An online toy brand needs a talking toy robot with an infrared remote, for children from three years. It tells stories, plays music, gives health tips, lights up and rolls about the room. A small child can't steer it, so one "walk" command must be enough, and the robot must get away from walls and furniture by itself. The arms are posed by hand and should stay where they are put. They will also be forced.

The set travels by parcel, singly, and is judged on the first evening. A loose part, a dead lamp or a broken arm brings it back. Parents change the cells, so lids must open with a household screwdriver only, and no screw may get lost.

The maker is a plastics moulder with hand assembly. Its moulds take at most three side slides, and its presses shoot one colour at a time.

| Need | Target or limit |
|---|---|
| Volume | 60,000 sets a year |
| Robot, arms down | at most 175 x 175 x 320 mm |
| Remote | at most 55 x 110 x 32 mm |
| Set with cells | at most 700 g |
| Supply | AA cells; 4.5 V in the robot |
| Play on one set of cells | 2 h with everything on |
| Speed on smooth indoor floors | 0.1 to 0.25 m/s |
| Blocked by a wall | free within 5 s |
| Tilt without falling | 10 degrees, any direction |
| Arm swing | at least 90 degrees, moved by at most 5 N at the hand |
| Arm forced past its end | 30 N at the hand |
| Functions | five on the robot, eight on the remote; keys at most 2 N |
| Remote's range | 5 m indoors |
| Drops | five from 850 mm |
| Standards | EN 71-1, EN IEC 62115 |

---

## A tall toy on a small base

I draw the robot 290 mm high on a skirt 150 mm across. Its centre of mass comes out about 100 mm up (an estimate), so a 10 degree tilt moves the weight sideways by 100 x tan 10 = 18 mm. That governs the wheels and the place of the cells.

The other hard case is the arm. The claw's tip is about 105 mm from the shoulder, so 30 N there makes 30 x 0.105 = 3.15 N m at the end of travel.

| Choice | Taken | Weighed | Why it loses |
|---|---|---|---|
| Moving and getting free | one motor, driven wheels in a swivelling turret | two motors with reverse | both stalled draw 2 x 0.75 = 1.5 A, over the 1 A I allow the cells; also needs wall sensing |
| | | walking legs | one foot at a time must hold weight that shifts 18 mm at 10 degrees |
| Cells | in the floor | in the back | 69 g raised by 147 mm lifts the centre of mass of a 550 g robot by 18 mm |
| Arms | friction joint, moved by hand | geared motors | each needs a clutch against 3.15 N m |

## One key, and a way out of corners

The motor's shaft turns a pinion in the middle of the turret, and the pinion drives a crown gear on the axle. While the wheels roll, the turret stays put. When a wall stops them, the pinion is to carry the turret round until the wheels point somewhere free.

A 130-size motor runs at about 9,000 rpm free on 4.5 V and 6,900 loaded. The gears are 8 to 40, 10 to 50 and 8 to 16, which is 50 to 1. Tyres about 22.7 mm across then give 0.16 m/s loaded and 0.21 free.

The first two stages give 0.7 x 25 x 0.8 = 14 mN m at the turret's shaft, and 54 stalled. The drive wheels carry roughly 3.2 N. To scrub both tyres round from rest takes 3.2 x 0.6 x 14.5 mm = 28 mN m, about half of stall. For driving, 28 mN m at the axle is 2.5 N at the tread before the crown gear's losses. The tyres slip at 3.2 x 0.6 = 1.9 N, which is only 1.9 x 11.3 / 2 = 11 mN m at the turret's shaft. Against a wall they may therefore spin before the turret swivels. But tyres that spin drag the same way on both sides, and no longer hold the turret. The 11 mN m then only have to beat the washer, with 3.2 N at 3.8 mm, and the bush, which the tyres' pull loads with 8.5 N at 2.5 mm. At a greased friction of 0.2 that is 0.2 x (3.2 x 3.8 + 8.5 x 2.5) = 7 mN m. The margin is small, so the time to come free must be tested.

A steel washer carries the robot's weight on the turret. The turret's spigot runs 14.6 mm deep in a greased bush with 0.15 mm play. That play moves the turret's foot by 0.15 / 14.6 x 38 = 0.4 mm. The well round the turret leaves 1.5 mm, so a tilted turret doesn't rub.

Two idlers stand 80 mm apart at the back. If the toy leans further than its wheels hold, the floor's edge or the front skid lands, at least 66 mm from the middle.

## An arm that a child will force

A hollow peg on the inner arm shell turns in the torso. A rubber ring of 2 mm cord sits in a 1.6 mm gap, squeezed by a fifth, and holds the pose. The swing is -10 to 110 degrees.

A lug on the peg meets ribs in the torso at both ends, which also keeps the lamp's wires from twisting off. At 3.15 N m:

- The peg under the ring is 14 mm outside and 9.8 inside: 3,150 x 7 / 2,870 = 8 MPa in shear. Doubled for the groove's sharp corners it is 16, and ABS takes about 23.
- The narrower stop takes 3,150 / 11.6 = 270 N on 3.6 x 2.9 mm, or 26 MPa. ABS yields near 40.

The upper arm's wall grows from 1.8 to 2.6 mm where it enters the elbow. Chest and hips are 2 mm thick, with 2.5 at the waist and a ring frame there against twisting.

## Voice, lamps and keys

The speaker, 36 mm across, plays through 37 holes of 3 mm, a third of its cone's area. Five waist keys press bought 1.6 N switches. The infrared receiver looks forward from the crest, 280 mm up, over most clutter.

The remote has eight silicone keys on conical webs, with carbon pills that bridge contacts on the board. It runs on two AA cells.

## One colour at a time

Every colour is its own piece. At 60,000 sets a year, moulds suit nearly all of them. Walls lean for draft, and gate marks face a groove or lie on a flat where something seats.

| Pieces | Material | Process and what it asks |
|---|---|---|
| Head, torso, arms, waist keys, speaker retainer, skirt, floor, doors, remote shells | white ABS | injection moulded; slides for skirt, floor, torso and arm pegs |
| Claws, front panel, side bands, grip, key plate | black ABS | injection moulded; panel and bands part along the skirt's cone |
| Visor | dark ABS | injection moulded, parted on its sphere |
| Lenses | PC | injection moulded |
| Gearbox, compound gear, drive pinion | PA6 | injection moulded |
| Turret, wheels, other gears | acetal | injection moulded; polyamide meets acetal at every mesh |
| Tyres | TPE | injection moulded, stretched on |
| Keypad | silicone | pressed over its pills |
| Axle, turret shaft, idler pins | steel | cold headed and knurled |
| Boards | FR4 | etched and populated |

Motor, gear pin, washer, friction rings, speaker, switches, lamps, infrared receiver, battery contacts, connectors, inserts and screws are bought. One 2.6 x 8 screw serves 45 places, so the line needs one bit and one bin for nearly everything.

## Wires that are hard to plug in wrong

Sockets on the main board have 2, 3, 4, 5 or 6 poles, one number for each kind of lead; the two arms share one pin-out. Power wires are 26 AWG, the rest 30. Arm wires run through the pegs and head wires through the neck. The floor's leads end in a keyed socket on the battery bay. A service loop lets the floor lie beside the skirt while it is plugged in.

## Building and opening it

1. Build the turret into the gearbox. The drive pinion goes on while both are open, with an anvil behind the shaft.
2. Fit contacts, switch, idlers and gearbox to the floor, and run it as a unit.
3. Close the head and arms, then lay them into the torso front with lens, keys and boards. Plug in and close the back.
4. Screw on the skirt, cement the bands, fit the panel and plug in the floor. Ribs on the floor back bands and panel.
5. Build the remote, fit all cells and try every key.

Both battery doors hook in at one end and have a captive screw at the other. For repair, four floor screws open the base.

## Check

| Target | Verdict |
|---|---|
| 60,000 a year | met by moulded and bought pieces; no mould has over three slides |
| Robot's size | met: about 155 x 150 x 290 mm; elbows are widest |
| Remote's size | met: 48 x 95 x 27.3 mm over the keys |
| 700 g | not shown yet: 556 g budgeted, about 636 by the sum of pieces, only 9% under the limit; to be weighed, and walls thinned if it is over |
| AA, 4.5 V | met: three cells |
| 2 h | to be tested; about 1.5 Ah / 0.6 A = 2.5 h |
| Speed | met by calculation at 4.5 V: 0.16 to 0.21 m/s; open at 1 V a cell: 0.09 to 0.14, so measure the load and gear it faster if needed |
| Free within 5 s | to be tested |
| 10 degree tilt | to be tested; by estimate it holds with arms up too: if it tips sideways off its wheels, the floor's edge lands about 5 degrees further on, and 100 x tan 15 = 27 mm is inside 66 |
| Swing, 5 N | swing met: 120 degrees; force to be tested, estimated 1.4 to 4.3 N |
| 30 N on the arm | to be tested; peg and stop hold on paper, seams and screws are unproven; the stop's 270 N parts the torso's halves, so work out its screws' pull first |
| Keys | counts met; robot's switches 1.6 N, remote's about 1.5, both to be tested in place |
| 5 m range | to be tested, above all from behind; failing that, the head's rear needs a second receiver |
| Drops, standards | to be tested |

These weak spots stay open:

- The turret's cover runs about 2 mm off the floor and the skid about 1, so rugs and sills stop the toy. The buyer has yet to say if that will do.
- The turret's bush may bind if its friction rises above about 0.32, so it depends on its grease. If that isn't enough, the spigot must get thinner.
- Arms held straight out put the claws 30 mm ahead of the skirt. They then touch a wall first, high up, and take weight off the drive wheels. The 5 s test must include this pose; if the toy sticks, the forearms must get shorter.
- Forty-nine screws in a set are slow to drive.

design.py (build123d, millimetres) builds the pieces and their assembly, and ends with product, the parts list, where each made piece names the folder of its shop programs. Its other words: bodies: what moves as one, the first standing still; joins: how the copies of a body hold; joints: a tree, each at 0 in the pose drawn; flexible: thin and springy; stops: copies that meet at the end of a range; couples: gears, screws, belts and cables; rolls: how it runs on the floor; cables: drawn only; order: each copy with the way it comes from, and how far; show: about six seconds of the product at work; set: formed after fitting; along: threaded on before the wire is fixed; beside: lies by the product; yearly: how many are made in a year; spec: the ratings, loads, sizes and flows of such a product; turn: leaves its place by turning; drives: what moves each axis; tools: tool points with their payload. Part 1 of 4:

FILE: design.py
"""Talking toy robot on a bump-and-go skirt base, with its infrared remote."""

import math
from bisect import bisect
from functools import cache
from itertools import accumulate

from build123d import *


# ---- Mouldings and screws
WALL, BODY_WALL = 1.8, 2  # head and torso; chest and hips are thicker, for an arm that is forced against its stop
THIN = 1.6  # inner mouldings
DRAFT, SHUT_LEAN = 0.7, 5  # of walls, and of the steps in a parting line
CORNER_R, SEAT_CORNER_R, RIB_R = 0.8, 0.6, 0.4  # inside corners: between walls, beside what sits in them, and at the roots of ribs
GATE_WAY_W, GATE_WAY_GAP, GATE_FLAT = 5, 0.7, 0.4  # where an edge sits close, its gate's mark faces a groove so far away, or lies on a flat
FACE = Plane.XZ  # sketches seen from the front; heights above it point forward
SIDE = Plane.YZ  # sketches seen from the robot's left; heights point to +x
FRONT, REAR = -1, 1
LIP_H, LIP_T, LIP_PLAY = 1.2, 0.8, 0.15  # tongue and rebate of the seams
SCREW_D, SCREW_L = 2.6, 8  # pan-head screws for plastics
PILOT_D, PILOT_DEPTH, DEEP_PILOT, CLEAR_D, BOSS_D = 2.05, 7.5, 9.5, 2.9, 5.4
WELL_D, WELL_OUT, WELL_FLOOR, SPIGOT = 5.8, 8.4, 1.8, 1.0
BOARD_T, LEAD_PITCH = 1.6, 1.8

# ---- Head. Rows of a shell: height, half width, depth to the front, depth to the rear, fullness
HEAD = [(207, 22, 22, 19, 2.4), (208.5, 27.5, 28.5, 24, 2.5), (211, 32, 32.5, 28, 2.6), (215, 36.5, 35.5, 32, 2.6), (221, 40.5, 37.5, 35.5, 2.6),
        (232, 43, 38.5, 38.5, 2.6), (246, 44, 38.5, 40, 2.5), (256, 42.5, 37, 38.5, 2.4), (263, 40, 34.5, 36, 2.3), (270, 35.5, 30.5, 31.5, 2.2),
        (278, 26, 22.5, 23, 2.1), (282.5, 16.5, 14, 14.5, 2), (284.5, 7, 6, 6, 2)]
EAR_Z = 239
EAR = [(34, 18.5, 15, 15, 2.2), (46, 18, 14.5, 14.5, 2.2), (50, 17, 13.5, 13.5, 2.2), (53, 14.5, 11.5, 11.5, 2.2), (54.5, 10.5, 8.5, 8.5, 2.2), (55, 6.5, 5, 5, 2.2)]
EAR_WINDOW = [(42.8, -14, 0.5), (51.8, -14, 5.5), (51.8, 14, 5.5), (44.6, 14, 0.5), (44.6, 2, 20)]
EAR_SEAT, EAR_GATE = 41.4, 15.7  # the lens stands on a partition here, and has a flat so far below its middle
CREST_Z, CREST_R = 260, 30
CREST = [(0, -12.5), (27.2, -11.2, 0.8), (27.5, -9.2), (CREST_R, -6, 5), (CREST_R, 6, 5), (27.5, 9.2), (27.2, 11.2, 0.8), (0, 12.5)]
CREST_PLATE = [(-15.5, 270, 7), (15.5, 270, 7), (15.5, 295), (-15.5, 295)]
DENT_W, DENT_Z, DENT_Y = 6, 285.8, 10.2  # the dent in the crest: its width, its lower edge, and the upright wall at its upper edge
SENSOR_Z, SENSOR_D, SENSOR_Y, SENSOR_RING = 280.5, 5, 14.3, 7
NECK_R, NECK_BORE, NECK_FLANGE, NECK_Z, NECK_KEY = 11.5, 9.7, 14, 202.6, 3
VISOR_Z, VISOR_A, VISOR_B, VISOR_N = 235, 35.7, 22.2, 2.9
VISOR_R, VISOR_FRONT, VISOR_T, BEZEL = 55, 37, 1.7, 0.7  # a spherical cap in a flared bezel
VISOR_OPEN = (31.6, 18.3)
VISOR_RIM, VISOR_GATE_FLOOR = VISOR_B - 0.55, 31.2  # half the height of the visor's edge, and how far back the groove over its gate goes
EYE_X, EYE_A, EYE_B, STRIPES, STRIPE_PITCH = 14.7, 9.5, 12.7, 8, 2.6
HEAD_SCREWS, HEAD_JOINT = [(-24, 266), (24, 266)], 14
VISOR_SCREWS, VISOR_JOINT = [(-28.5, VISOR_Z), (28.5, VISOR_Z)], 18
LAMP_BOARD, LAMP_BOARD_Y, LAMP_SCREWS = (44, 34), 23, [(0, -13), (0, 13)]
LAMP_LEADS = {"head": (0, -5), "receiver": (0, 5), "left ear": (18.5, -7), "right ear": (-18.5, -7)}  # where the leads are soldered in
LED_D, CHEST_LED, LED_SOCKET, LED_PITCH, EAR_LED = 3, 5, 5.4, 2.54, 45

# ---- Torso
CHEST = [(124, 29, 24, 24, 2.4), (134, 30, 25, 25, 2.4), (143, 36, 27.5, 27, 2.6), (151, 39.5, 29, 28, 2.8), (165, 42, 30, 29, 3), (188, 42.5, 29.5, 29, 3.4),
         (197, 42, 28.5, 28.5, 3.4), (201, 40.5, 26, 26, 3.4), (203, 38, 22.5, 22.5, 3.4), (203.6, 35, 19, 19, 3.4)]
BELT = [(127, 31, 26, 26, 2.4), (131, 31.2, 26.2, 26.2, 2.4), (133, 31, 26, 26, 2.4), (134.5, 29.3, 24.3, 24.3, 2.4)]
HIPS = [(98, 42, 39.5, 40, 2.1), (106, 41.5, 38.5, 39.5, 2.1), (117, 40, 35, 36, 2.2), (122, 37.5, 32.5, 33, 2.3), (128.5, 33.5, 28.5, 28.5, 2.4)]
WAIST_WEB, WAIST_OPEN = (125.6, 127.6), (20, 11)  # a ring frame against twisting, and the way through it
WAIST, WAIST_LAND = (115, 145), 0.5  # between these heights the wall is so much thicker
DECK_Z, SEAT_R = 80, 45.5
SEAT_LEAD, GATE_Z = 0.7, 84  # inside the skirt's seat: the girdle's lead-in, and its gates beside the left seam
GIRDLE = [(0, DECK_Z), (SEAT_R, DECK_Z), (SEAT_R, 94, 20), (44.5, 102.5, 1), (38, 106.5), (0, 107)]
APRON = [(0, 96), (44.6, 96), (44.5, 102.5), (41.5, 117), (28, 123.5), (0, 124)]
APRON_EDGE = [(-28.5, 100), (28.5, 100), (24.5, 110), (21, 126), (-21, 126), (-24.5, 110)]
HIP_GROOVE = [(47, 95.5), (24, 95.5), (21, 103), (16, 103)]
COLLAR, COLLAR_TOP = [(0, 196), (27, 196), (26.5, 204), (23, 208), (0, 208)], 206.2
PECTORAL = {32: [(12, 189.5), (21.5, 191), (29, 194), (38.5, 197), (30.5, 179), (12, 171)],  # the bevelled breast plate at two depths
            -2: [(12, 210), (21.5, 211.5), (29, 212.5), (40.5, 212), (39, 159), (12, 151)]}
PECTORAL_RISE = 1.4
CHEST_LINES = [[(31.3, 177), (38.5, 169.5), (35.5, 153)], [(14.5, 197.5), (20, 198), (26, 200)]]  # down the flank, and under the collar
LINE_W, LINE_DEPTH = 0.9, 0.5
COLUMN, COLUMN_TOP, COLUMN_Y = 10, 205.3, 33
LENS_Z, LENS_R, RING_R, RING_Y, LENS_FRONT = 167, 16.7, 20.7, 36.5, 42
LENS_LEGS, LENS_PEG = [(0, -LENS_R), (0, LENS_R)], 1.8
LENS_SCREWS, LENS_JOINT, LENS_EAR_W, LENS_EAR_T, LENS_EAR_LEAN = [(0, -22), (0, 22)], 23.5, 10, 1.8, 3.3  # two ears take a push on the dome into the torso
SHIELD = [(0, 125), (9.5, 134.5), (9.5, 150), (-9.5, 150), (-9.5, 134.5)]
SHIELD_Y, BADGE_Y = 31.5, 32.3
TIE_Z, TIE_Y = 132, 18.5  # a rib across the shield's hollow, and how far back it reaches
VENT, VENT_PITCH = [(16, 145), (26.5, 150), (26.5, 154.5), (16, 149)], 8.5
PAD_Z, PAD_R, PAD_Y = 102, 16.3, 46.2
KEY_R, KEY_IN, KEY_OUT, KEY_SPAN, KEY_PROUD, KEY_PLAY = 4.9, 8.2, 13.2, 33, 1.2, 0.25
KEY_PITCH, KEY_TRAVEL, KEY_FLOAT = (KEY_IN + KEY_OUT) / 2, 0.25, 0.3  # a key's flange is this far clear of the pad
KEY_BOARD = [(-16, -16, 1), (16, -16, 1), (21, -10, 1), (21, 7, 1), (17, 16, 1), (-17, 16, 1), (-21, 7, 1), (-21, -10, 1)]
KEY_BOARD_Y, KEY_SCREWS, KEY_LEAD = 31, [(-17.5, 0), (17.5, 0)], (10.5, 12.5)
SWITCH_H = 9.5  # tactile switch 6 x 6 x 9.5
MAIN_BOARD, MAIN_BOARD_Y, MAIN_SCREWS = (50, 44), 19, [(-21.5, 0), (21.5, 0)]
# Each kind of lead has its own number of poles, so that it fits one socket only; the two arms have the same pin-out
SOCKETS = {"base": (5, 11.5, -18), "keys": (6, -13, -18), "speaker": (3, -9, 18), "head": (4, 9, 18), "left arm": (2, -19.5, 18), "right arm": (2, 19.5, 18)}  # poles, place
POLES = sorted({poles for poles, *_ in SOCKETS.values()})
TORSO_SCREWS = [(s * x, z, y) for x, z, y in ((22, 194, 15), (31, 159, 11), (29, 112, 15)) for s in (-1, 1)]  # x, z, depth of the joint
DECK_SCREWS = [(sx * 24, sy * 33) for sy in (-1, 1) for sx in (-1, 1)]
SPEAKER_D, SPEAKER_H, SPEAKER_RIM, SPEAKER_GASKET, SPEAKER_TRAY, SPEAKER_FLOOR, SPEAKER_CUP = 36, 5.5, 2.4, 0.7, 3, 29, 16
SPEAKER_Z, SPEAKER_Y, RETAINER_Y, RETAINER_SCREWS = 168, 24, 17, [(-23, 0), (23, 0)]
GRILLE, GRILLE_D = ((0, 1), (4.4, 6), (8.8, 12), (13.2, 18)), 3  # radius and count; a third of the cone's area is open

# ---- Arms, about the shoulder axis and the seam of the arm; +x is outward
ARM_X, SHOULDER_Z, SHOULDER_RANGE, ARM_WALL = 58, 188, (-10, 110), 1.8
SHOULDER = [(-24, 13, 12, 13, 3), (-22.5, 14.5, 13.3, 14.5, 3.2), (-17, 16, 14.5, 15.3, 3.6), (-8, 17.5, 14.7, 14.3, 4), (0, 18, 14.7, 13.2, 4), (7, 17, 14.7, 12.2, 4),
            (12.5, 14, 14.3, 11, 3.6), (16, 10, 13, 9, 3.2), (17.6, 5.5, 10.5, 6, 3)]
ARMOUR_STEP = 1.3
ARMOUR_NOTCH = [(-34, -50), (34, -50), (34, -19), (-2.5, -20), (-3, -11.5), (-6.5, -8.5), (-34, -3)]
UPPER_ARM_R, ELBOW_DROP, FOREARM_DIP, WRIST = 9.8, 49, 35, 50
FLUTE, FLUTE_X, FLUTE_DEPTH = (6.8, -32.5, UPPER_ARM_R, -25), 4.7, 0.6  # down the front and back of the upper arm; it begins so far from the seam
ELBOW_CUFF = [(0, -50), (12, -50), (16.6, -42, 4), (13, -34), (0, -33)]
ELBOW_LAND = 0.8  # the upper arm's wall is this much thicker where it enters the cuff
FOREARM = [(0, -16), (13, -14, 10), (18.4, -1, 18), (19.3, 13, 8), (17, 19.5, 2), (17.2, 24.5), (18.1, 26.5), (17.8, 38, 30), (16.7, WRIST - 0.3, 1), (0, WRIST + 0.5)]
CUFF_BORE, CLAW_FLANGE, CLAW_KEY = 13.5, 14.7, 3
FINGERS = [(38, 15), (100, 15), (172, 16), (287, 14)]  # angle from the top toward the outside, length
FINGER_PITCH, FINGER_R = 7.9, 4.1
CAP_R, CAP_X, CAP_TILT, CAP_LED = 11, 13.7, 9, 7  # the shoulder lens and the seat of its lamp
CAP_POSTS, CAP_POST_D, CAP_SEAT = [(-9.3, 0), (9.3, 0)], 3, 11  # two posts hold it in and key it
ARM_SCREWS, ARM_JOINT = [(0, -16.5), (-24, -66)], 4
PEG_R, PEG_BORE, PEG_COLLAR, PEG_FLANGE, PEG_LUG = 8.45, 4.8, 11.8, 9.9, 13.1
PEG_ROOT, PEG_NECK, PEG_END, RING_X, STOP_T = 42.7, 33, 28.6, 40.5, 3.6  # from the robot's middle
RING_ID, RING_CORD, BEARING_R = 14, 2, 8.6  # friction ring and the bore that squeezes it by a fifth

# ---- Skirt
SKIRT_Z, SKIRT_R, SKIRT_SLOPE, SKIRT_WALL = 8, 73.1, 0.25, 1.5
MID_STEP, MID_TOP, HEM_STEP, HEM_TOP = 0.6, 60.5, 1.9, 30
MID_NOTCH = [(-44.8, 55), (44.8, 55), (49, 62.5), (-49, 62.5)]
HEM_NOTCH = [(-30, 18), (30, 18), (41, 34), (-41, 34)]
RIM_Z, RIM_TILT, RIM_SLOPE = 94.5, 14, 0.85
RIM_RINGS = (40, 1.1), (82, 0.3)  # the radii between which the bevel runs, and their shares of its tilt
LUG_Z, LUG_H, LUG_W, LUG_RISE = 72, 10, 16, 2.4
BAND_LOW, BAND_HIGH = (40.9, 53.8, 33), (47.2, 42, 49)  # front corners of the side window
BAND_FACET = [(-55.4, 32.6), (-52, 32.6), (-39.5, 48.5), (-43, 54.8)]  # sunk between the window and the front shield, seen from the side
BAND_T, BAND_LAP, BAND_END = 1.4, 1.8, 37.2
PANEL = [(-22, 25.7, 2), (22, 25.7, 2), (25, 31.5, 2), (34.5, 33, 4.5), (28.8, 71.5, 4.5), (-28.8, 71.5, 4.5), (-34.5, 33, 4.5), (-25, 31.5, 2)]
PANEL_FACE, PANEL_BOW = [(74, 20), (64.2, 65, 2), (50, 77)], 110  # depth against height, and the radius in plan
PANEL_FIELD = [(-26.8, 39, 0.5), (26.8, 39, 0.5), (22.8, 59.5, 0.5), (-22.8, 59.5, 0.5)]
PANEL_SCREWS, PANEL_EAR_Z = [(-12, -36), (12, -36)], 70.8
FLOOR_SCREWS, FLOOR_JOINT = [(-35, -20), (35, -20), (-37, 14), (37, 14)], 36
HARNESS_HOLE, HARNESS_Y = 44, 6  # over the motor's terminals

# ---- Floor plate and battery bays
FLOOR_Z, FLOOR_T, FLOOR_R, SKID_Y = 4, 1.8, 72.6, -66
CELL_D, CELL_L, CELL_PITCH = 14.3, 50.3, 15  # IEC LR6 (AA)
CONTACT_T, CONTACT_W, CONTACT_H, CONTACT_PIP, BARB = 0.4, 11, 12, 0.5, 0.09  # stock slide-in plates for AA cells
BRIDGE_W, TAG_W, TAG_L, TAG_EYE = CELL_PITCH + CONTACT_W, 2, 6.8, 1
SPRING_BASE, SPRING_TIP, SPRING_WIRE, SPRING_FITTED, SPRING_FREE = 7.5, 4.5, 0.5, 5, 9
SLOT_PLAY, SLOT_LIP, SLOT_LAP, SLOT_MOUTH = 0.05, 1.5, 1, 4  # both edges of a plate run in slots
BAY_L, BAY_DEPTH, BAY_WALL, CELL_HEIGHT = CELL_L + SPRING_FITTED + CONTACT_PIP + 2 * CONTACT_T, 16.8, 1.4, 9.2
BAY_CORNER = 0.7  # between a bay's roof and its walls
DOOR_T, DOOR_LAP, DOOR_TAB, DOOR_SCREW, DOOR_BOSS, DOOR_CUP = 1.5, (1, 1.8), 11, 33.8, 4, 7.6
DOOR_LUG, DOOR_WEB, DOOR_RIB = (18, 6), 1.4, 5.2  # the lug's width at root and tip, the floor of its cup, and the top of the ribs between the cells
CAPTIVE_D, CAPTIVE_L, CAPTIVE_THREAD, CAPTIVE_PITCH, CAPTIVE_NECK, CAPTIVE_HOLE = 2.5, 8, 3, 0.45, 1.8, 2.1  # driven once through the door's tight hole, the screw hangs there by its neck
INSERT_D, INSERT_L, INSERT_Z = 3.5, 4, 7.5  # set in from the inside, so that the screw draws it onto its shoulder
BAY_Y, BAY_TABS = 32.5, (-14, 14)
SWITCH_AT, SWITCH_Z, SWITCH_EARS, SWITCH_TRAVEL, SWITCH_SCREW = (-52, 0), 9.8, 15, 3, (2.2, 5)
BAND_RIBS, BAND_RIB_TOP, PANEL_RIBS = (16, 47), 47, 14  # a band's ribs stand at these angles each side of its middle
POWER_WIRE, WIRE = 1.3, 0.9  # 26 and 30 AWG
BASE_SOCKET_Y, BASE_SOCKET_LIFT, BASE_SOCKET_TAIL = 41, 8, 6  # the floor's four leads end in a socket that stands on the bay's roof

# ---- Drive
WHEEL_D, WHEEL_W, TYRE_T, TYRE_STRETCH, TRACK = 22, 5, 1.6, 0.4, 28
WHEEL_SLOT = 19  # in the turret's cover; it clears a tyre that has grown by its stretch on the wheel
AXLE_Z, SHAFT_D, RUN_D, PRESS_D, KNURL_D = WHEEL_D / 2, 2, 2.15, 1.97, 1.92  # hubs of polyamide and acetal take the tighter bore, on a knurl
MOTOR_BORE = 1.92  # acetal, which doesn't swell, 0.08 tight on the motor's plain shaft
IDLER_X, IDLER_Y, IDLER_PIN, IDLER_HEAD = 40, 40, 10, 44.8
TURRET_Y, TURRET_R, TURRET_LOW, TURRET_TOP, TURRET_SPIGOT, TURRET_GAP = -25, 22, 3.6, 24.3, 5, 1.5
TURRET_SCREWS, TURRET_JOINT, AXLE_WALL = [(0, -14), (0, 14)], 8, 9.8
MODULE, CROWN_MODULE, BACKLASH, CLOSER = 0.5, 0.7, 0.12, 0.1  # spur gears stand closer by what the play of their bearings gives back
MOTOR_TEETH, FIRST_TEETH, SECOND_TEETH, OUTPUT_TEETH, PINION_TEETH, CROWN_TEETH = 8, 40, 10, 50, 8, 16
FIRST_SHIFT, SECOND_SHIFT, CROWN_SHIFT = 0.5, 0.3, 0.3
COMPOUND_Y = TURRET_Y + MODULE * (SECOND_TEETH + OUTPUT_TEETH) / 2 - CLOSER
MOTOR_Y = COMPOUND_Y + MODULE * (MOTOR_TEETH + FIRST_TEETH) / 2 - CLOSER
WASHER_T, SPIGOT_PLAY, SPIGOT_TAPER, MOTOR_PLAY = 1, 0.15, 0.5, 0.3
BUSH_Z, BUSH_D, BUSH_RIBS = TURRET_TOP + WASHER_T, 8.2, 13  # the turret's bush hangs under the case; bush, washer, shafts and teeth run in silicone grease
CASE_Z, CASE_TOP, GEAR_Z, GEAR_W, MOTOR_Z = 35.3, 48, 40.9, 3, 50.6
FOOT_SOCKET, FOOT_PLAY = 2, 0.1  # the floor's posts enter the case's feet, and centre the turret in its well
FOOT_STEP = 5.3  # half the width of the wall that a foot stands on
FOOT_SLOT = 0.6  # the second foot's socket and screw hole are this much longer than wide, for the scatter of the posts' distance
CASE = [(-16, -41, 3.2), (16, -41, 3.2), (16, 9, 6), (0, 19.5, 3.2), (-16, 9, 6)]
CASE_SCREWS, CASE_FEET = [(-12.8, -37.8), (12.8, -37.8), (0, 15.6)], [(-24, -7), (24, -7)]
PINION_Z, PINION_FLOOR, SHAFT_TOP, GEAR_PIN = 14.7, 1, 50.5, 12
SHAFT_COLLAR_D, SHAFT_COLLAR_H = 3.8, 0.8  # the output gear is pressed home on a collar, the pinion on the shaft's end
SHAFT_Z, SPIGOT_TOP = PINION_Z + PINION_FLOOR, GEAR_Z - SHAFT_COLLAR_H - 0.2
MOTOR_D, MOTOR_FLATS, MOTOR_L, MOTOR_TAB = 20.1, 15.1, 25, 6.6  # size 130 can

# ---- Remote, upright on its own origin, the seam at y = 0
REMOTE_AT, REMOTE_H, REMOTE_FRONT, REMOTE_REAR = (150, -90, 0), 95, 6.3, 19.2
REMOTE_WALL, REMOTE_LIP = 2, 0.95
REMOTE = [(-7, 0, 20), (7, 0, 20), (18.7, 3, 8), (23.5, 42, 200), (24, REMOTE_H, 17), (-24, REMOTE_H, 17), (-23.5, 42, 200), (-18.7, 3, 8)]
GRIP = [(-30, -5), (30, -5), (30, 46.5), (15, 33), (10.5, 20.3), (-10.5, 20.3), (-15, 33), (-30, 46.5)]
GRIP_OVAL, GRIP_OVAL_Z = (19, 7.5), 11.3
DIAL_Z, DIAL_R, STEM_W, STEM_END, PLATE_T, PLATE_PROUD = 73, 17.5, 16.5, 29, 1.6, 0.6
DIAL_KEY_R, DIAL_IN, DIAL_OUT, STEM_KEY_R, STEM_KEYS = 4.2, 6.6, 12.3, 3.3, (52.5, 44, 35.5)
PLATE_SCREWS, GRIP_SCREWS, REMOTE_JOINT = [(-10.3, 83.3), (10.3, 83.3)], [(-12, 9.5), (12, 9.5)], 3.5
REMOTE_BAY_Z, REMOTE_TABS, REMOTE_BOARD_Y, KEYPAD_T, EMITTER_Z = 46.5, (0,), 0.25, 1.7, 90.3
WEB_RUN, WEB_RISE, WEB_T = 0.8, 1, 0.33  # the conical web on which a key stands and snaps over
PILL_D, PILL_T, PILL_GAP, FRONT_TAB = 3.5, 0.5, 0.9, (5.5, 17.3, 9.5, 22.3)
PLATE_STAKES, STAKE_D, STAKE_HEAD = [(s * x, z) for x, z in ((5.6, 32.6), (6.6, 48.3)) for s in (-1, 1)], 1.8, (3, 1)  # hold the key plate's stem down
REMOTE_BOARD = [(-17, 15, 2), (17, 15, 2), (19, 42, 2), (19, 84, 2), (12, 90, 2), (-12, 90, 2), (-19, 84, 2), (-19, 42, 2)]


# ================================================================ Bodies that features are made of

def tan(degrees):
    return math.tan(math.radians(degrees))


def polar(r, degrees):
    return r * math.cos(math.radians(degrees)), r * math.sin(math.radians(degrees))


def grown(points, grow):
    """An anticlockwise outline of corners (x, y, radius), moved outward by grow."""
    out = []
    for a, b, c in zip(points[-1:] + points[:-1], points, points[1:] + points[:1]):
        u, v = (Vector(b[:2]) - Vector(a[:2])).normalized(), (Vector(c[:2]) - Vector(b[:2])).normalized()
        spot = Vector(b[:2]) + Vector(u.Y + v.Y, -u.X - v.X) * (grow / (1 + u.dot(v)))
        out.append((spot.X, spot.Y, max(b[2] + math.copysign(1, u.cross(v).Z) * grow, 0.3) if b[2:] and b[2] else 0))
    return out


def outline(points, grow=0):
    """The wire through such corners."""
    points, corners, edges = grown(points, grow), [], []
    for a, b, c in zip(points[-1:] + points[:-1], points, points[1:] + points[:1]):
        at = Vector(b[:2])
        u, v = (Vector(a[:2]) - at).normalized(), (Vector(c[:2]) - at).normalized()
        half = math.radians(u.get_angle(v)) / 2
        reach = b[2] / math.tan(half)
        corners.append((at + u * reach, at + (u + v).normalized() * (b[2] / math.sin(half) - b[2]), at + v * reach) if b[2] else (at,))
    for here, following in zip(corners, corners[1:] + corners[:1]):
        edges += [Edge.make_three_point_arc(*here)] if len(here) > 1 else []
        edges.append(Edge.make_line(here[-1], following[0]))
    return Wire(edges)


def rect(x0, y0, x1, y1, r=0):
    (x0, x1), (y0, y1) = sorted((x0, x1)), sorted((y0, y1))
    return [(x0, y0, r), (x1, y0, r), (x1, y1, r), (x0, y1, r)]


def flipped(points):
    return [(-p[0], *p[1:]) for p in reversed(points)]


def stroke(points, width):
    """The outline of a line of that width through points."""
    spots = [Vector(p) for p in points]
    ways = [(spots[min(k + 1, len(spots) - 1)] - spots[max(k - 1, 0)]).normalized() * (width / 2) for k in range(len(spots))]
    return [(p.X + w.Y, p.Y - w.X) for p, w in zip(spots, ways)] + [(p.X - w.Y, p.Y + w.X) for p, w in zip(spots, ways)][::-1]


def block(plane, points, root, tip, draft=DRAFT, grow=0):
    """A drafted prism between two heights above a plane, with the given outline at its tip."""
    if not draft:
        return Solid.extrude(plane.offset(root) * Face(outline(points, grow)), plane.z_dir * (tip - root))
    return Solid.make_loft([plane.offset(root) * outline(points, grow + abs(tip - root) * tan(draft)), plane.offset(tip) * outline(points, grow)], ruled=True)


def pillar(plane, at, d, root, tip, draft=DRAFT):
    """A boss, or the pin of a hole: d across at its tip, thicker toward its root."""
    base, length = Plane(plane.from_local_coords((*at, root)), plane.x_dir, plane.z_dir * (tip - root)), abs(tip - root)
    return Solid.make_cone(d / 2 + length * tan(draft), d / 2, length, base) if draft else Solid.make_cylinder(d / 2, length, base)


def oblong(plane, at, d, longer, root, tip, draft=DRAFT):
    """A pillar that is longer along x than it is wide, or a round one."""
    if not longer:
        return pillar(plane, at, d, root, tip, draft)
    (x, y), half, wires = at, longer / 2, []
    for height, r in ((root, d / 2 + abs(tip - root) * tan(draft)), (tip, d / 2)):
        a, b = (Edge.make_three_point_arc((x + way * half, y - way * r), (x + way * (half + r), y), (x + way * half, y + way * r)) for way in (1, -1))
        wires.append(plane.offset(height) * Wire([a, Edge.make_line(a @ 1, b @ 0), b, Edge.make_line(b @ 1, a @ 0)]))
    return Solid.make_loft(wires, ruled=True)


def turned(profile, inset=0, plane=Plane.XY):
    """A body of revolution from corners (radius, height, fillet); one that starts and ends on its axis can be inset."""
    if profile[0][0] == 0:
        profile = [(0 if p[0] == 0 else q[0], *q[1:]) for p, q in zip(profile, grown(profile + flipped(profile[1:-1]), -inset))]
    return plane * Solid.revolve(Plane.XZ * Face(outline(profile)), 360, Axis.Z)


def ellipse_wire(a, b, n=2, x=0, y=0):
    """A closed oval; n above 2 makes it fuller."""
    spots = [polar(1, 15 * k + 7.5) for k in range(24)]
    return Wire([Edge.make_spline([(x + a * c / (r := (abs(c) ** n + abs(s) ** n) ** (1 / n)), y + b * s / r) for c, s in spots], periodic=True, parameters=list(range(25)))])


def side_of(side, past=0):
    """All that lies on one side of the seam y = 0, and a little past it."""
    return Solid.make_box(400, 200, 800, Plane((-200, -past if side > 0 else past - 200, -400)))


def stations(rows, inset, closed):
    """The rows of a shell, moved inward by inset, at even steps on curves that never overshoot them."""
    moved = []
    for k, row in enumerate(rows):
        a, b = rows[max(k - 1, 0)], rows[min(k + 1, len(rows) - 1)]
        slopes = [(b[i] - a[i]) / (b[0] - a[0]) for i in (1, 2, 3)]
        shift = inset * slopes[0] / math.hypot(1, slopes[0])
        if k in (0, len(rows) - 1):
            shift = inset * (-1 if k else 1) * (1 if closed[k > 0] else -0.5)
        moved.append((row[0] + shift, *(v + m * shift - inset * math.hypot(1, m) for v, m in zip(row[1:4], slopes)), row[4]))
    steps = [math.dist(a[:2], b[:2]) for a, b in zip(moved, moved[1:])]
    rates = [[(v - u) / h for u, v in zip(a, b)] for a, b, h in zip(moved, moved[1:], steps)]
    ways = [rates[0], *([2 * p * q / (p + q) if p * q > 0 else 0 for p, q in zip(a, b)] for a, b in zip(rates, rates[1:])), rates[-1]]
    run, count, out = [0, *accumulate(steps)], 2 * len(rows) + 2, []
    for i in range(count):
        k = min(bisect(run, s := run[-1] * i / (count - 1)) - 1, len(steps) - 1)
        t, h = (s - run[k]) / steps[k], steps[k]
        out.append([(1 + 2 * t) * (1 - t) ** 2 * a + t * (1 - t) ** 2 * h * p + t * t * (3 - 2 * t) * b + t * t * (t - 1) * h * q for a, b, p, q in zip(moved[k], moved[k + 1], ways[k], ways[k + 1])])
    return out


def arch(z, half, depth, n, side, past, tilt):
    """Half a section of a shell, from seam to seam, leaning in for draft."""
    lean, high = tan(1.5) * depth, depth + past
    turns = [k * math.pi / 400 for k in range(401)]
    rises = [abs(math.sin(t)) ** (2 / n) if 0 < k < 400 else 0 for k, t in enumerate(turns)]
    fine = [Vector((half - lean * r) * math.copysign(abs(math.cos(t)) ** (2 / n), math.cos(t)), side * (high * r - past), z + tilt * (high * r - past)) for t, r in zip(turns, rises)]
    run = [0, *accumulate((b - a).length for a, b in zip(fine, fine[1:]))]
    spots = [(bisect(run, s := run[-1] * k / 12) - 1, s) for k in range(1, 12)]
    points = [fine[0], *(fine[i] + (fine[i + 1] - fine[i]) * ((s - run[i]) / (run[i + 1] - run[i])) for i, s in spots), fine[-1]]
    ways = [Vector(-lean, way * side * high, way * tilt * high).normalized() * (run[-1] / 12) for way in (1, -1)]
    return Edge.make_spline(points, ways, parameters=list(range(13)), scale=False)


def shell(rows, inset, side, past=0, closed=(True, True)):
    """The half of a sculpted body on one side of the seam y = 0, or with side 0 the whole. The sections of a half fan out, so that its ends have draft."""
    rows, wires = stations(rows, inset, closed), []
    for k, (z, half, front, rear, n) in enumerate(rows):
        tilt = tan(1) * (1 - 2 * k / (len(rows) - 1)) * abs(side)
        edges = [arch(z, half, rear if s > 0 else front, n, s, past, tilt) for s in ((side,) if side else (FRONT, REAR))]
        wires.append(Wire(edges + [Edge.make_line(edges[0] @ 1, edges[0] @ 0)] * abs(side)))
    return Solid.make_loft(wires)


def seam_band(rows, inset, low, high, closed=(True, True)):
    """The strip of the seam plane that lies behind a shell's outline, between two heights, on both sides."""
    edges = [Edge.make_spline([(r[1], 0, r[0]) for r in stations(rows, t, closed)]) for t in (inset, WALL + 0.8)]
    strip = Face(Wire([edges[0], Edge.make_line(edges[0] @ 1, edges[1] @ 1), edges[1], Edge.make_line(edges[1] @ 0, edges[0] @ 0)]))
    strip = strip & FACE * Face(outline(rect(0, low, 100, high)))
    return [*strip.faces(), *strip.mirror(SIDE).faces()]


def tongues(part, runs):
    """The lip on a front shell: the inner half of its rim, drawn on past the seam."""
    rims = [f for f in part.faces().filter_by(GeomType.PLANE) if abs(f.center().Y) < 1e-4 and abs(f.normal_at().Y) > 0.999]
    strips = [s for rows, low, high, closed in runs for s in seam_band(rows, WALL - LIP_T, low + 0.3, high - 0.3, closed)]
    return [Solid.extrude(f, (0, LIP_H, 0)) for rim in rims for s in strips if (common := rim & s) for f in common.faces()]


def rebates(runs, grow=0):
    """The room for that lip in a rear shell."""
    strips = [s for rows, low, high, closed in runs for s in seam_band(rows, WALL - LIP_T - LIP_PLAY - grow, low - grow, high + grow, closed)]
    return [Solid.extrude(s.translate((0, -1, 0)), (0, LIP_H + 1.2 + grow, 0)) for s in strips]


def both(body):
    return [body, body.mirror(SIDE)]


def creases(body, *others):
    """The edges of a body that lie in the skins of all the others, but for those along the seam."""
    edges = [e for e in body.edges() if max(abs((e @ t).Y) for t in (0.25, 0.5)) > 1.1]
    for other in others:
        box, skin = other.bounding_box(optimal=False), other.shells()[0]
        edges = [e for e in edges if all(low - 0.1 < v < high + 0.1 for low, v, high in zip(box.min, e @ 0.5, box.max)) and skin.distance_to(e @ 0.5) < 2e-3]
    return edges


def rooted(room, bodies, radius=CORNER_R):
    """The room in a shell, less bodies that stand on its wall with a fillet round their roots."""
    rest = room - bodies
    return rest.fillet(radius, [e for body in bodies for e in creases(rest, body, room)])


def footed(body, level, radius=CORNER_R, way=1):
    """A wall, post or rib with a fillet round its foot, where it leaves a level face upward or, with way -1, downward."""
    box = body.bounding_box()
    ground = block(Plane.XY, rect(box.min.X - 3, box.min.Y - 3, box.max.X + 3, box.max.Y + 3), level - 3 * way, level, 0)
    whole = body + ground
    return whole.fillet(radius, [e for wire in whole.faces().filter_by(lambda f: abs(f.center().Z - level) < 1e-4) for w in wire.inner_wires() for e in w.edges()]) - ground


def gate_way(plane, edge, mouth, floor, width=GATE_WAY_W):
    """The groove in a seat that clears the gate's mark on the piece in it, whose edge crosses the plane's x axis at edge."""
    return block(plane, rect(edge - 1, -width / 2, edge + GATE_WAY_GAP, width / 2, 0.4), mouth, floor, 1)


def pilot(plane, at, mouth, way, depth=PILOT_DEPTH):
    """A pilot hole with its lead-in, from the height mouth onward."""
    base = Plane(plane.from_local_coords((*at, mouth)), plane.x_dir, plane.z_dir * way)
    return turned([(0, -0.1), (PILOT_D / 2 + 0.4, -0.1), (PILOT_D / 2, 0.3), (PILOT_D / 2 - depth * tan(0.6), depth), (0, depth)], plane=base)


def well(plane, at, joint, way, mouth, socket=SPIGOT):
    """A screw well that meets a boss at the height joint; the screw goes in along way. Gives its tube and what is cored out of it."""
    tube = pillar(plane, at, WELL_OUT, mouth, joint + way * socket)
    hollows = [pillar(plane, at, WELL_D, mouth - way, joint - way * WELL_FLOOR), pillar(plane, at, CLEAR_D, joint - way * 3, joint + way * 0.5, 0)]
    return tube, hollows + [pillar(plane, at, BOSS_D + 0.2, joint + way * (socket + 0.5), joint, 2)] * bool(socket)


def sector(inner, outer, span, grow=0):
    """The outline of a curved key that lies along +x; its ends are parallel to the diagonals beside it."""
    gap = outer * math.sin(math.radians(45 - span)) - grow
    inner, outer = inner - grow, outer + grow
    near, far = (45 - math.degrees(math.asin(gap / r)) for r in (inner, outer))
    face = Face(Wire([Edge.make_three_point_arc(polar(outer, -far), (outer, 0), polar(outer, far)), Edge.make_line(polar(outer, far), polar(inner, near)),
                      Edge.make_three_point_arc(polar(inner, near), (inner, 0), polar(inner, -near)), Edge.make_line(polar(inner, -near), polar(outer, -far))]))
    return face.fillet_2d(max(0.8 + grow, 0.3), face.vertices())


# ================================================================ Head

EAR_PLANE = Plane((0, 0, EAR_Z), x_dir=(0, 0, -1), z_dir=(1, 0, 0))
VISOR_PLANE = Plane((0, 0, VISOR_Z), x_dir=(1, 0, 0), z_dir=(0, -1, 0))
HEAD_FIXINGS = [(HEAD_SCREWS, HEAD_JOINT), (VISOR_SCREWS, VISOR_JOINT)]
HEAD_LIPS = [(HEAD, 212, 218.5, (True, True)), (HEAD, 259, 277.5, (True, True))]


def visor_ball(inset):
    """The sphere of the visor's face."""
    return Solid.make_sphere(VISOR_R - inset, Plane((0, VISOR_R - VISOR_FRONT, VISOR_Z), x_dir=(0, 1, 0), z_dir=(0, 0, 1)), -90, 90)


def bezel(grow):
    """The flare that passes through the visor's edge."""
    edge = [VISOR_FRONT - VISOR_R + math.sqrt(VISOR_R**2 - v**2) for v in (VISOR_A, VISOR_B)]
    return Solid.make_loft([VISOR_PLANE.offset(h) * ellipse_wire(*(v + grow + BEZEL * (h - e) for v, e in zip((VISOR_A, VISOR_B), edge)), VISOR_N) for h in (16, 42)], ruled=True)


def head_form(inset, side, past=0):
    """Helmet, ear pods, crest and neck of one half, inset from the skin; the front has the visor's recess."""
    seam = side_of(side, past)
    crest = CREST if not inset else [(0, -11.6), (CREST_R, -10.6, 7), (CREST_R, 10.6, 7), (0, 11.6)]
    form = shell(HEAD, inset, side, past)
    if side == FRONT:
        helmet, form = form, form - (bezel(inset * 1.2) - visor_ball(VISOR_T + inset * 0.85))
        form = form.fillet(CORNER_R, creases(form, bezel(inset * 1.2), helmet)) if inset == WALL else form
    form += both(EAR_PLANE * shell(EAR, inset, side, past, (False, True)))
    form += turned(crest, inset, Plane((0, 0, CREST_Z), x_dir=(0, 0, -1), z_dir=(1, 0, 0))) & seam
    neck = [(0, NECK_Z), (NECK_FLANGE, NECK_Z + 0.3), (NECK_FLANGE, NECK_Z + 1.9), (NECK_R, NECK_Z + 2, RIB_R), (NECK_R, 208.2), (0, 208.2)]
    if inset:
        neck = [(0, NECK_Z - 1), (r := NECK_R - (NECK_R - NECK_BORE) * inset / WALL, NECK_Z - 1), (r, 211), (0, 211)]
    return form + (turned(neck, plane=Plane((0, 0, 0), x_dir=(0, -side, 0))) & seam)


def head_half(side):
    """What both halves have: the skin with the plate under the crest, and the room inside with the partitions behind the ear lenses."""
    plate = shell(HEAD, -0.8, side) & block(FACE, CREST_PLATE, 2 * side, -40 * side, 1.5)
    partition = block(FACE, rect(EAR_SEAT - 1.4, EAR_Z - 20, EAR_SEAT - 0.2, EAR_Z + 20), -20 * side, 0)
    skin, room = head_form(0, side), head_form(WALL, side, 1) - both(partition - pillar(SIDE, (0, EAR_Z), 10, 30, 50, 0))
    neck = [e for e in creases(skin, pillar(Plane.XY, (0, 0), 2 * NECK_R, NECK_Z, 210, 0)) if e.bounding_box().min.Z > COLLAR_TOP]
    pods = [e for wall in both(partition) for e in creases(room, wall) if abs((e @ 0.5).X) > EAR_SEAT - 0.3 and e.length > 30]
    return skin.fillet(SEAT_CORNER_R, neck) + plate, room.fillet(SEAT_CORNER_R, pods)


def ear_windows():
    return both(block(FACE, [(x, EAR_Z + z, r) for x, z, r in EAR_WINDOW], 20, 0.5, 1))


def make_head_front():
    skin, room = head_half(FRONT)
    bosses = [pillar(FACE, at, BOSS_D, 45, HEAD_JOINT) for at in HEAD_SCREWS]
    sensor_tube = pillar(FACE, (0, SENSOR_Z), SENSOR_D + 2.6, 40, SENSOR_Y)
    under_crest = pillar(SIDE, (0, CREST_Z), 2 * (CREST_R - LINE_DEPTH), -10, 10, 0)
    dent = block(FACE, rect(-DENT_W / 2, DENT_Z, DENT_W / 2, CREST_Z + CREST_R, 0.5), DENT_Y, 35, 0)
    with BuildPart() as head:
        add(skin)
        add(rooted(room, bosses) - sensor_tube, mode=Mode.SUBTRACT)
        add(tongues(head.part, HEAD_LIPS))
        add(Solid.extrude(VISOR_PLANE.offset(20) * Face(ellipse_wire(*VISOR_OPEN, VISOR_N)), (0, -20, 0)), mode=Mode.SUBTRACT)
        add(gate_way(VISOR_PLANE.rotated((0, -90, 0)), VISOR_RIM, VISOR_FRONT, VISOR_GATE_FLOOR), mode=Mode.SUBTRACT)
        add(ear_windows(), mode=Mode.SUBTRACT)
        add(pillar(FACE, (0, SENSOR_Z), SENSOR_D, 5, 35, 0), mode=Mode.SUBTRACT)
        add([cut - under_crest for cut in (pillar(FACE, (0, SENSOR_Z), SENSOR_RING, 5, 35, 0), dent)], mode=Mode.SUBTRACT)
        add([pilot(FACE, at, HEAD_JOINT, 1, DEEP_PILOT) for at in HEAD_SCREWS], mode=Mode.SUBTRACT)
        add(block(FACE, rect(-NECK_KEY / 2, NECK_Z - 1, NECK_KEY / 2, NECK_Z + 3), 16, NECK_R + 0.2, 2), mode=Mode.SUBTRACT)  # key notch
    return head.part


def head_wells():
    return [well(FACE, at, joint, 1, -45) for spots, joint in HEAD_FIXINGS for at in spots]


def make_head_rear():
    skin, room = head_half(REAR)
    with BuildPart() as head:
        add(skin)
        add(rooted(room, [tube for tube, _ in head_wells()]), mode=Mode.SUBTRACT)
        add(rebates(HEAD_LIPS), mode=Mode.SUBTRACT)
        add([tube & side_of(FRONT) for tube, _ in head_wells()])
        add([cut for _, cuts in head_wells() for cut in cuts], mode=Mode.SUBTRACT)
    return head.part


def eyes(grow, low=20, high=45):
    return [Solid.extrude(VISOR_PLANE.offset(low) * Face(Wire([Edge.make_ellipse(EYE_A + grow, EYE_B + grow)])).translate((x, 0, 0)), (0, low - high, 0)) for x in (-EYE_X, EYE_X)]


def make_visor():
    posts = [(at, VISOR_JOINT) for at in VISOR_SCREWS] + [((x, VISOR_Z + z), LAMP_BOARD_Y) for x, z in LAMP_SCREWS]
    with BuildPart() as visor:
        add(visor_ball(0) & bezel(-0.1) & Solid.extrude(VISOR_PLANE.offset(15) * Face(ellipse_wire(VISOR_A, VISOR_RIM, VISOR_N)), (0, -25, 0)))
        add(visor_ball(VISOR_T - 0.06), mode=Mode.SUBTRACT)
        add([pillar(FACE, at, BOSS_D, 40, joint) & visor_ball(VISOR_T / 2) for at, joint in posts])
        add([pilot(FACE, at, joint, 1, 8.5 if joint == VISOR_JOINT else 10.3) for at, joint in posts], mode=Mode.SUBTRACT)
        add(eyes(0.15), mode=Mode.SUBTRACT)
    return visor.part


def make_eye_lens():
    centre, grooves = Plane((0, VISOR_R - VISOR_FRONT, VISOR_Z), x_dir=(0, 1, 0)), []
    for k in range(STRIPES):
        z = (k - (STRIPES - 1) / 2) * STRIPE_PITCH
        r, half = math.sqrt(VISOR_R**2 - z**2), (EYE_A - 1.7) * math.sqrt(1 - (z / (EYE_B - 1.4)) ** 2)
        vee = turned([(r - 0.35, z - 0.1), (r + 1, z - 1.05), (r + 1, z + 1.05), (r - 0.35, z + 0.1)], plane=centre)
        grooves += [vee & block(VISOR_PLANE, rect(x - half, z - 1.1, x + half, z + 1.1), 20, 45, 0) for x in (-EYE_X, EYE_X)]
    with BuildPart() as lens:
        add([eye & visor_ball(-0.1) for eye in eyes(0)])
        add(grooves, mode=Mode.SUBTRACT)
        add((block(VISOR_PLANE, rect(-EYE_X, -4, EYE_X, 4), 20, 45, 0) + eyes(1.1)) & visor_ball(VISOR_T + 0.05))  # flange and bridge
        add([visor_ball(VISOR_T + 1.25), *(eye & visor_ball(THIN) for eye in eyes(-THIN))], mode=Mode.SUBTRACT)
        add([pillar(VISOR_PLANE, (x, z), 1.8, 40, LAMP_BOARD_Y, 1) & visor_ball(VISOR_T + 0.6) for x in (-EYE_X, EYE_X) for z in (0.3 - EYE_B, EYE_B - 0.3)])  # legs
    return lens.part


def ear_cup(inset):
    return shell(EAR, WALL + 0.3 + inset, 0, closed=(False, True))


def make_ear_lens():
    """Along z, from the middle of the head."""
    with BuildPart() as lens:
        add(ear_cup(0))
        add(ear_cup(1.3) - pillar(Plane.XY, (0, 0), LED_SOCKET, 56, EAR_LED), mode=Mode.SUBTRACT)
        add(pillar(Plane.XY, (0, 0), 50, 30, EAR_SEAT + 0.15, 0), mode=Mode.SUBTRACT)
        add(pillar(Plane.XY, (0, 0), LED_D + 0.2, EAR_LED - 1, EAR_LED + 6, 0), mode=Mode.SUBTRACT)
        add(block(Plane.XY, rect(EAR_GATE, -10, 25, 10), EAR_SEAT + 10, EAR_SEAT, 1), mode=Mode.SUBTRACT)  # flat for the gate
    return lens.part


# ================================================================ Torso

PAD_PLANE = Plane((0, 0, PAD_Z), x_dir=(1, 0, 0), z_dir=(0, -1, 0))
LENS_PLANE = Plane((0, 0, LENS_Z), x_dir=(1, 0, 0), z_dir=(0, -1, 0))
SPEAKER_PLANE = Plane((0, 0, SPEAKER_Z), x_dir=(1, 0, 0), z_dir=(0, 1, 0))
FREE_BOSSES = [*(((x, z), joint, DEEP_PILOT) for x, z, joint in TORSO_SCREWS), *(((x, LENS_Z + z), LENS_JOINT, 7) for x, z in LENS_SCREWS)]
TIED_BOSSES = [*(((x, LENS_Z + z), MAIN_BOARD_Y, PILOT_DEPTH) for x, z in MAIN_SCREWS), *(((x, PAD_Z + z), KEY_BOARD_Y, PILOT_DEPTH) for x, z in KEY_SCREWS)]  # joined to the ring and the pad
TORSO_BOSSES = FREE_BOSSES + TIED_BOSSES
TORSO_LIPS = [(CHEST, 137, 176, (False, True)), (HIPS, 108, 124, (False, True))]


def torso_form(inset, side, past=0):
    """Chest, collar, hips and girdle of one half, inset from the skin; the front has column, lens ring, apron and key pad."""
    seam, upright = side_of(side, past), Plane((0, 0, 0), x_dir=(0, -side, 0))
    body, land = inset * BODY_WALL / WALL, WAIST_LAND * bool(inset)
    foot = [(r, z - 1.5 * inset) for r, z in GIRDLE[:2]] if inset else [GIRDLE[0], (SEAT_R - SEAT_LEAD, DECK_Z), (SEAT_R, DECK_Z + SEAT_LEAD)]
    girdle = foot + GIRDLE[2:]
    chest, hips = ([(z, *(v - land * (WAIST[0] < z < WAIST[1]) for v in sizes), n) for z, *sizes, n in rows] for rows in (CHEST, HIPS))
    form = shell(chest, body, side, past, (False, True)) + shell(hips, body, side, past, (False, True))
    form += [turned(COLLAR, inset, upright) & block(FACE, rect(-40, 150, 40, COLLAR_TOP - inset), side * past, -side * 30, 1), turned(girdle, inset, upright) & seam]
    if side == FRONT:
        shield = block(FACE, [(x, z + 2 * inset * (z > LENS_Z - RING_R)) for x, z in SHIELD], 24 - 2 * body, SHIELD_Y - body - land, 18, -0.75 * body - 2 * land)  # its hollow opens into the ring's
        form += [column(inset), shield.fillet(CORNER_R, shield.edges().group_by(Axis.Y)[0]) if inset else shield]
        form += turned([(0, 15), (RING_R + 0.5, 15), (RING_R, RING_Y - 1.6), (RING_R - 1.6, RING_Y), (0, RING_Y)] if not inset else [(0, 12), (RING_R + 0.3, 12), (RING_R - 0.2, RING_Y, inset + SEAT_CORNER_R), (0, RING_Y)], inset, LENS_PLANE)
        apron = [*APRON[:3], (*APRON[3], inset + 2 * CORNER_R), *((r, z + 0.3) for r, z in APRON[4:])] if inset else APRON  # its roof clears the key board
        form += turned(apron, inset + 0.05, upright) & block(FACE, APRON_EDGE, 18, 46, 12, -body - 2.5)
        form += turned([(0, 30), (PAD_R + 0.6, 30), (PAD_R, PAD_Y, inset + SEAT_CORNER_R), (0, PAD_Y)], inset, PAD_PLANE)
    return form


def column(inset):
    """The bevelled strip from the lens ring up to the collar."""
    plan = [(-COLUMN, -COLUMN_Y), (COLUMN, -COLUMN_Y), (COLUMN + 3.5, 3.5 - COLUMN_Y), (COLUMN + 4, -14), (-COLUMN - 4, -14), (-COLUMN - 3.5, 3.5 - COLUMN_Y)]
    return block(Plane.XY, plan, LENS_Z + 5, 210, 0, -inset) & block(FACE, rect(-20, 150, 20, COLUMN_TOP - 0.5 - inset), 10, 40, 1.5)


def torso_half(side):
    """What both halves have: the skin with belt and shoulder plates; inside, the waist's frame, the bearings of the arms and the bosses for the skirt."""
    plates = shell(CHEST, -PECTORAL_RISE, side, 0, (False, True)) & Solid.make_loft([FACE.offset(-side * depth) * outline(edge) for depth, edge in PECTORAL.items()], ruled=True)
    skin = torso_form(0, side) + shell(BELT, 0, side) + both(plates)
    bearing = block(FACE, rect(PEG_NECK + 0.45, SHOULDER_Z - PEG_LUG - 1, PEG_NECK + 1.75, 210), -35 * side, 0)
    pad = block(FACE, rect(RING_X - 1.7, SHOULDER_Z - BEARING_R - 2, 50, SHOULDER_Z + BEARING_R + 2), -35 * side, 0)
    feet = [block(Plane.XY, [(x - 2.9, y + 10 * side), (x - 2.7, y - 2.7 * side, 2.4), (x + 2.7, y - 2.7 * side, 2.4), (x + 2.9, y + 10 * side)][::side], DECK_Z - 5, DECK_Z + 9, 0)
            & block(FACE, rect(-40, DECK_Z - 6, 40, DECK_Z + 7), -50 * side, -29 * side, 1) for x, y in DECK_SCREWS if y * side > 0]
    web = block(FACE, rect(-36, WAIST_WEB[0], 36, WAIST_WEB[1]), -35 * side, 0, 0.55) - Solid.extrude(Plane.XY.offset(120) * Face(Wire([Edge.make_ellipse(*WAIST_OPEN)])), (0, 0, 15))
    return skin, web, [*both(bearing), *both(pad), *feet]


def torso_openings(side):
    """The half holes for neck and shoulders, and the upright pilots."""
    return [pillar(Plane.XY, (0, 0), 2 * NECK_R + 0.3, 203, 210, 0), *both(pillar(SIDE, (0, SHOULDER_Z), 2 * BEARING_R, PEG_END, 50, 0)),
            *(pilot(Plane.XY, at, DECK_Z, 1, 8) for at in DECK_SCREWS if at[1] * side > 0)]


def key_holes(grow, low, high):
    arc = Solid.extrude(Plane.XY.offset(low) * sector(KEY_IN, KEY_OUT, KEY_SPAN, grow), (0, 0, high - low))
    return [PAD_PLANE * arc.rotate(Axis.Z, a) for a in (0, 90, 180, 270)] + [pillar(PAD_PLANE, (0, 0), 2 * (KEY_R + grow), low, high, 0)]

def chest_lines():
    """The lines sunk in the chest; down the steep flank the outer wall leans at 45 degrees, and leaves no feather edge."""
    skin, floor = (shell(CHEST, inset, FRONT, 0, (False, True)) for inset in (0, LINE_DEPTH))
    top, foot = (Vector(x + LINE_W / 2, -50, z) for x, z in CHEST_LINES[0][1:])
    lips = [skin.find_intersection_points(Axis(top + (foot - top) * (k / 5 - 0.1), (0, 1, 0)))[0][0] for k in range(7)]
    lean = Solid.make_loft([Wire.make_polygon([lip + Vector(x, y - 0.2) for x, y in ((1, -1), (1, 2), (-2, 2))]) for lip in lips])
    flank, collar = (block(FACE, stroke(points, LINE_W), 2, 35, 0) for points in CHEST_LINES)
    return [*both(flank - lean - floor), *both(collar - floor)]


def make_torso_front():
    skin, web, inside = torso_half(FRONT)
    clear = PEG_FLANGE + 0.3  # the arms' stops: one hangs from the roof, the other from the bearing's wall
    stops = [s for edge in (rect(PEG_END, SHOULDER_Z + clear, PEG_END + STOP_T, 210), rect(PEG_END, SHOULDER_Z - clear, PEG_NECK + 1, SHOULDER_Z - PEG_LUG)) for s in both(block(FACE, edge, 35, 0, 0.55))]
    neck_key = block(FACE, rect(0.3 - NECK_KEY / 2, NECK_Z + 0.4, NECK_KEY / 2 - 0.3, 208), 35, NECK_R + 0.5)
    vents = [block(FACE, [(x, z - k * VENT_PITCH) for x, z in VENT], 35, 10, 1) for k in (0, 1)]
    (x0, z0), (x1, z1) = VENT[1:3]
    slits = [block(FACE, rect(x0 - 1.8, z0 - k * VENT_PITCH + 0.3, x1 - 0.3, z1 - k * VENT_PITCH - 1.1), 35, 10, 0) for k in (0, 1)]
    line = [(x, z - 0.45) for x, z in reversed(HIP_GROOVE)] + [(x + 0.45 * (0 < k < 3), z + 0.45) for k, (x, z) in enumerate(HIP_GROOVE)]
    free, tied = ([pillar(FACE, at, BOSS_D, 50, joint) for at, joint, _ in spots] for spots in (FREE_BOSSES, TIED_BOSSES))
    tie = block(FACE, rect(-20, TIE_Z - 0.7, 20, TIE_Z + 0.7), SHIELD_Y, TIE_Y)
    room = rooted(torso_form(WALL, FRONT, 1), [web, *free]) - [*inside, *stops, neck_key, *tied, tie]
    with BuildPart() as torso:
        add(skin)
        add(block(FACE, SHIELD, SHIELD_Y - 1, BADGE_Y, 20, -3.2))
        add([v for vent in vents for v in both(vent - shell(CHEST, 0.9, FRONT, 0, (False, True)))], mode=Mode.SUBTRACT)
        add(chest_lines(), mode=Mode.SUBTRACT)
        add(both(block(FACE, line, -1, 50, 0) - turned(GIRDLE, 0.55, Plane((0, 0, 0), x_dir=(0, 1, 0))) - pillar(PAD_PLANE, (0, 0), 2 * PAD_R + 1.2, 0, 60, 0)), mode=Mode.SUBTRACT)
        add(room, mode=Mode.SUBTRACT)
        add(tongues(torso.part, TORSO_LIPS))
        add(torso_openings(FRONT), mode=Mode.SUBTRACT)
        add([pilot(FACE, at, joint, 1, depth) for at, joint, depth in TORSO_BOSSES], mode=Mode.SUBTRACT)
        add([s for slit in slits for s in both(slit)], mode=Mode.SUBTRACT)
        add(pillar(LENS_PLANE, (0, 0), 2 * LENS_R + 0.3, RING_Y - 3, RING_Y + 1, 0), mode=Mode.SUBTRACT)
        add(key_holes(KEY_PLAY, PAD_Y - 3, PAD_Y + 1), mode=Mode.SUBTRACT)
    return torso.part


def torso_wells():
    return [well(FACE, (x, z), joint, 1, -45) for x, z, joint in TORSO_SCREWS]


def make_torso_rear():
    skin, web, inside = torso_half(REAR)
    seat = turned([(17, SPEAKER_Y), (18.15, SPEAKER_Y), (18.25, SPEAKER_Y - 1.5), (19.3, SPEAKER_Y - 1.5), (19.5, 35), (16.8, 35)], plane=SPEAKER_PLANE)
    bosses = [pillar(SPEAKER_PLANE, at, BOSS_D, 40, RETAINER_Y) for at in RETAINER_SCREWS]
    with BuildPart() as torso:
        add(skin)
        add(rooted(torso_form(WALL, REAR, 1), [web, seat, *(tube for tube, _ in torso_wells())]) - [*inside, *bosses], mode=Mode.SUBTRACT)
        add(rebates(TORSO_LIPS), mode=Mode.SUBTRACT)
        add([tube & side_of(FRONT) for tube, _ in torso_wells()])
        add([cut for _, cuts in torso_wells() for cut in cuts], mode=Mode.SUBTRACT)
        add(torso_openings(REAR), mode=Mode.SUBTRACT)
        add([pilot(SPEAKER_PLANE, at, RETAINER_Y, 1) for at in RETAINER_SCREWS], mode=Mode.SUBTRACT)
        add([pillar(SPEAKER_PLANE, polar(r, 360 * k / count), GRILLE_D, SPEAKER_Y, 35, 0) for r, count in GRILLE for k in range(count)], mode=Mode.SUBTRACT)
    return torso.part


def make_chest_lens():
    """Along z, from the middle of the torso."""
    seat, foot, reach = RING_Y - WALL, LENS_JOINT - LENS_EAR_T, LENS_SCREWS[1][1] + 3.5
    knee = LENS_R + 1.4 + (seat - 1.3 - LENS_JOINT) * tan(LENS_EAR_LEAN)
    bracket = turned([(knee - LENS_EAR_T, foot), (reach + 3, foot), (reach + 3, LENS_JOINT), (knee, LENS_JOINT, 0.6), (LENS_R + 1.4, seat - 1.3), (LENS_R - 0.4, seat - 1.3)])
    with BuildPart() as lens:
        with BuildSketch(Plane.XZ):
            with BuildLine():
                TangentArc((0, LENS_FRONT), (LENS_R - 0.05, RING_Y), tangent=(1, 0))
                Polyline((LENS_R - 0.05, RING_Y), (LENS_R, seat), (LENS_R + 1.4, seat), (LENS_R + 1.4, seat - 1.3), (LENS_R - 1.4, seat - 1.3), (LENS_R - 1.5, RING_Y - 0.9))
                TangentArc((0, LENS_FRONT - 1.6), (LENS_R - 1.5, RING_Y - 0.9), tangent=(1, 0))
                Line((0, LENS_FRONT - 1.6), (0, LENS_FRONT))
            make_face()
        revolve(axis=Axis.Z)
        add(bracket & block(Plane.XY, rect(-LENS_EAR_W / 2, -reach, LENS_EAR_W / 2, reach, 4), foot, seat))  # ears, screwed to the torso
        add([pillar(Plane.XY, at, CLEAR_D, foot - 1, LENS_JOINT + 1, 0) for at in LENS_SCREWS], mode=Mode.SUBTRACT)
        add([pillar(Plane.XY, at, 2.4, seat - 1.3, MAIN_BOARD_Y, 0.5) for at in LENS_LEGS])  # legs beside the screws locate and steady the main board
        add([pillar(Plane.XY, at, LENS_PEG - 0.4, MAIN_BOARD_Y, MAIN_BOARD_Y - BOARD_T, 2) for at in LENS_LEGS])
    return lens.part


KEY_SEAT, KEY_H = PAD_Y - WALL - KEY_FLOAT, KEY_FLOAT + WALL + KEY_PROUD
KEY_STEM = KEY_SEAT - KEY_BOARD_Y - SWITCH_H


def make_arc_key():
    """About the middle of the pad; z = 0 is the face of its flange."""
    with BuildPart() as key:
        extrude(sector(KEY_IN, KEY_OUT, KEY_SPAN), KEY_H, (0, 0, 1))
        fillet(key.edges().group_by(Axis.Z)[-1], 0.5)
        extrude(sector(KEY_IN, KEY_OUT, KEY_SPAN, 0.8), 1, (0, 0, -1))
        extrude(Plane.XY.offset(-1) * sector(KEY_IN, KEY_OUT, KEY_SPAN, -1.3), KEY_H - 0.5, (0, 0, 1), mode=Mode.SUBTRACT)
        add(pillar(Plane.XY, (KEY_PITCH, 0), 2.6, KEY_H - 1.2, -KEY_STEM, 1))
    return key.part


def make_centre_key():
    with BuildPart() as key:
        add(turned([(0, -KEY_STEM), (1.2, -KEY_STEM), (1.3, KEY_H - 1.5), (KEY_R - 1.3, KEY_H - 1.5), (KEY_R - 1.25, -1), (KEY_R + 0.9, -1), (KEY_R + 0.9, 0), (KEY_R, 0),
                    (KEY_R - 0.05, KEY_H, 0.8), (0, KEY_H)]))
    return key.part


def make_speaker_retainer():
    rim = SPEAKER_Y - 1.2 - RETAINER_Y
    with BuildPart() as retainer:
        with BuildSketch():
            Circle(18.1)
            SlotCenterToCenter(math.dist(*RETAINER_SCREWS), 7)
            Circle(16.2, mode=Mode.SUBTRACT)
            with Locations(*RETAINER_SCREWS):
                Circle(CLEAR_D / 2, mode=Mode.SUBTRACT)
        extrude(amount=-THIN)
        add(turned([(16.2, 0), (17.9, 0), (17.8, rim), (16.3, rim)]))
    return retainer.part


# ================================================================ Arms: the left one is drawn, the right one is its mirror image

INNER, OUTER = -1, 1
ARM_PLANE = Plane((0, 0, 0), x_dir=(0, -1, 0), z_dir=(0, 0, 1))  # turns the seam of a shell into x = 0
FOREARM_WAY = Vector(0, *polar(-1, FOREARM_DIP))
CAP_PLANE = Plane((CAP_X, 0, 0), x_dir=(0, 1, 0), z_dir=(math.cos(math.radians(CAP_TILT)), 0, math.sin(math.radians(CAP_TILT))))
FLANGE_AT = WRIST - 2  # front of the claw's flange, along the forearm


def forearm_plane(side=INNER):
    return Plane((0, 0, -ELBOW_DROP), x_dir=(-side, 0, 0), z_dir=FOREARM_WAY)
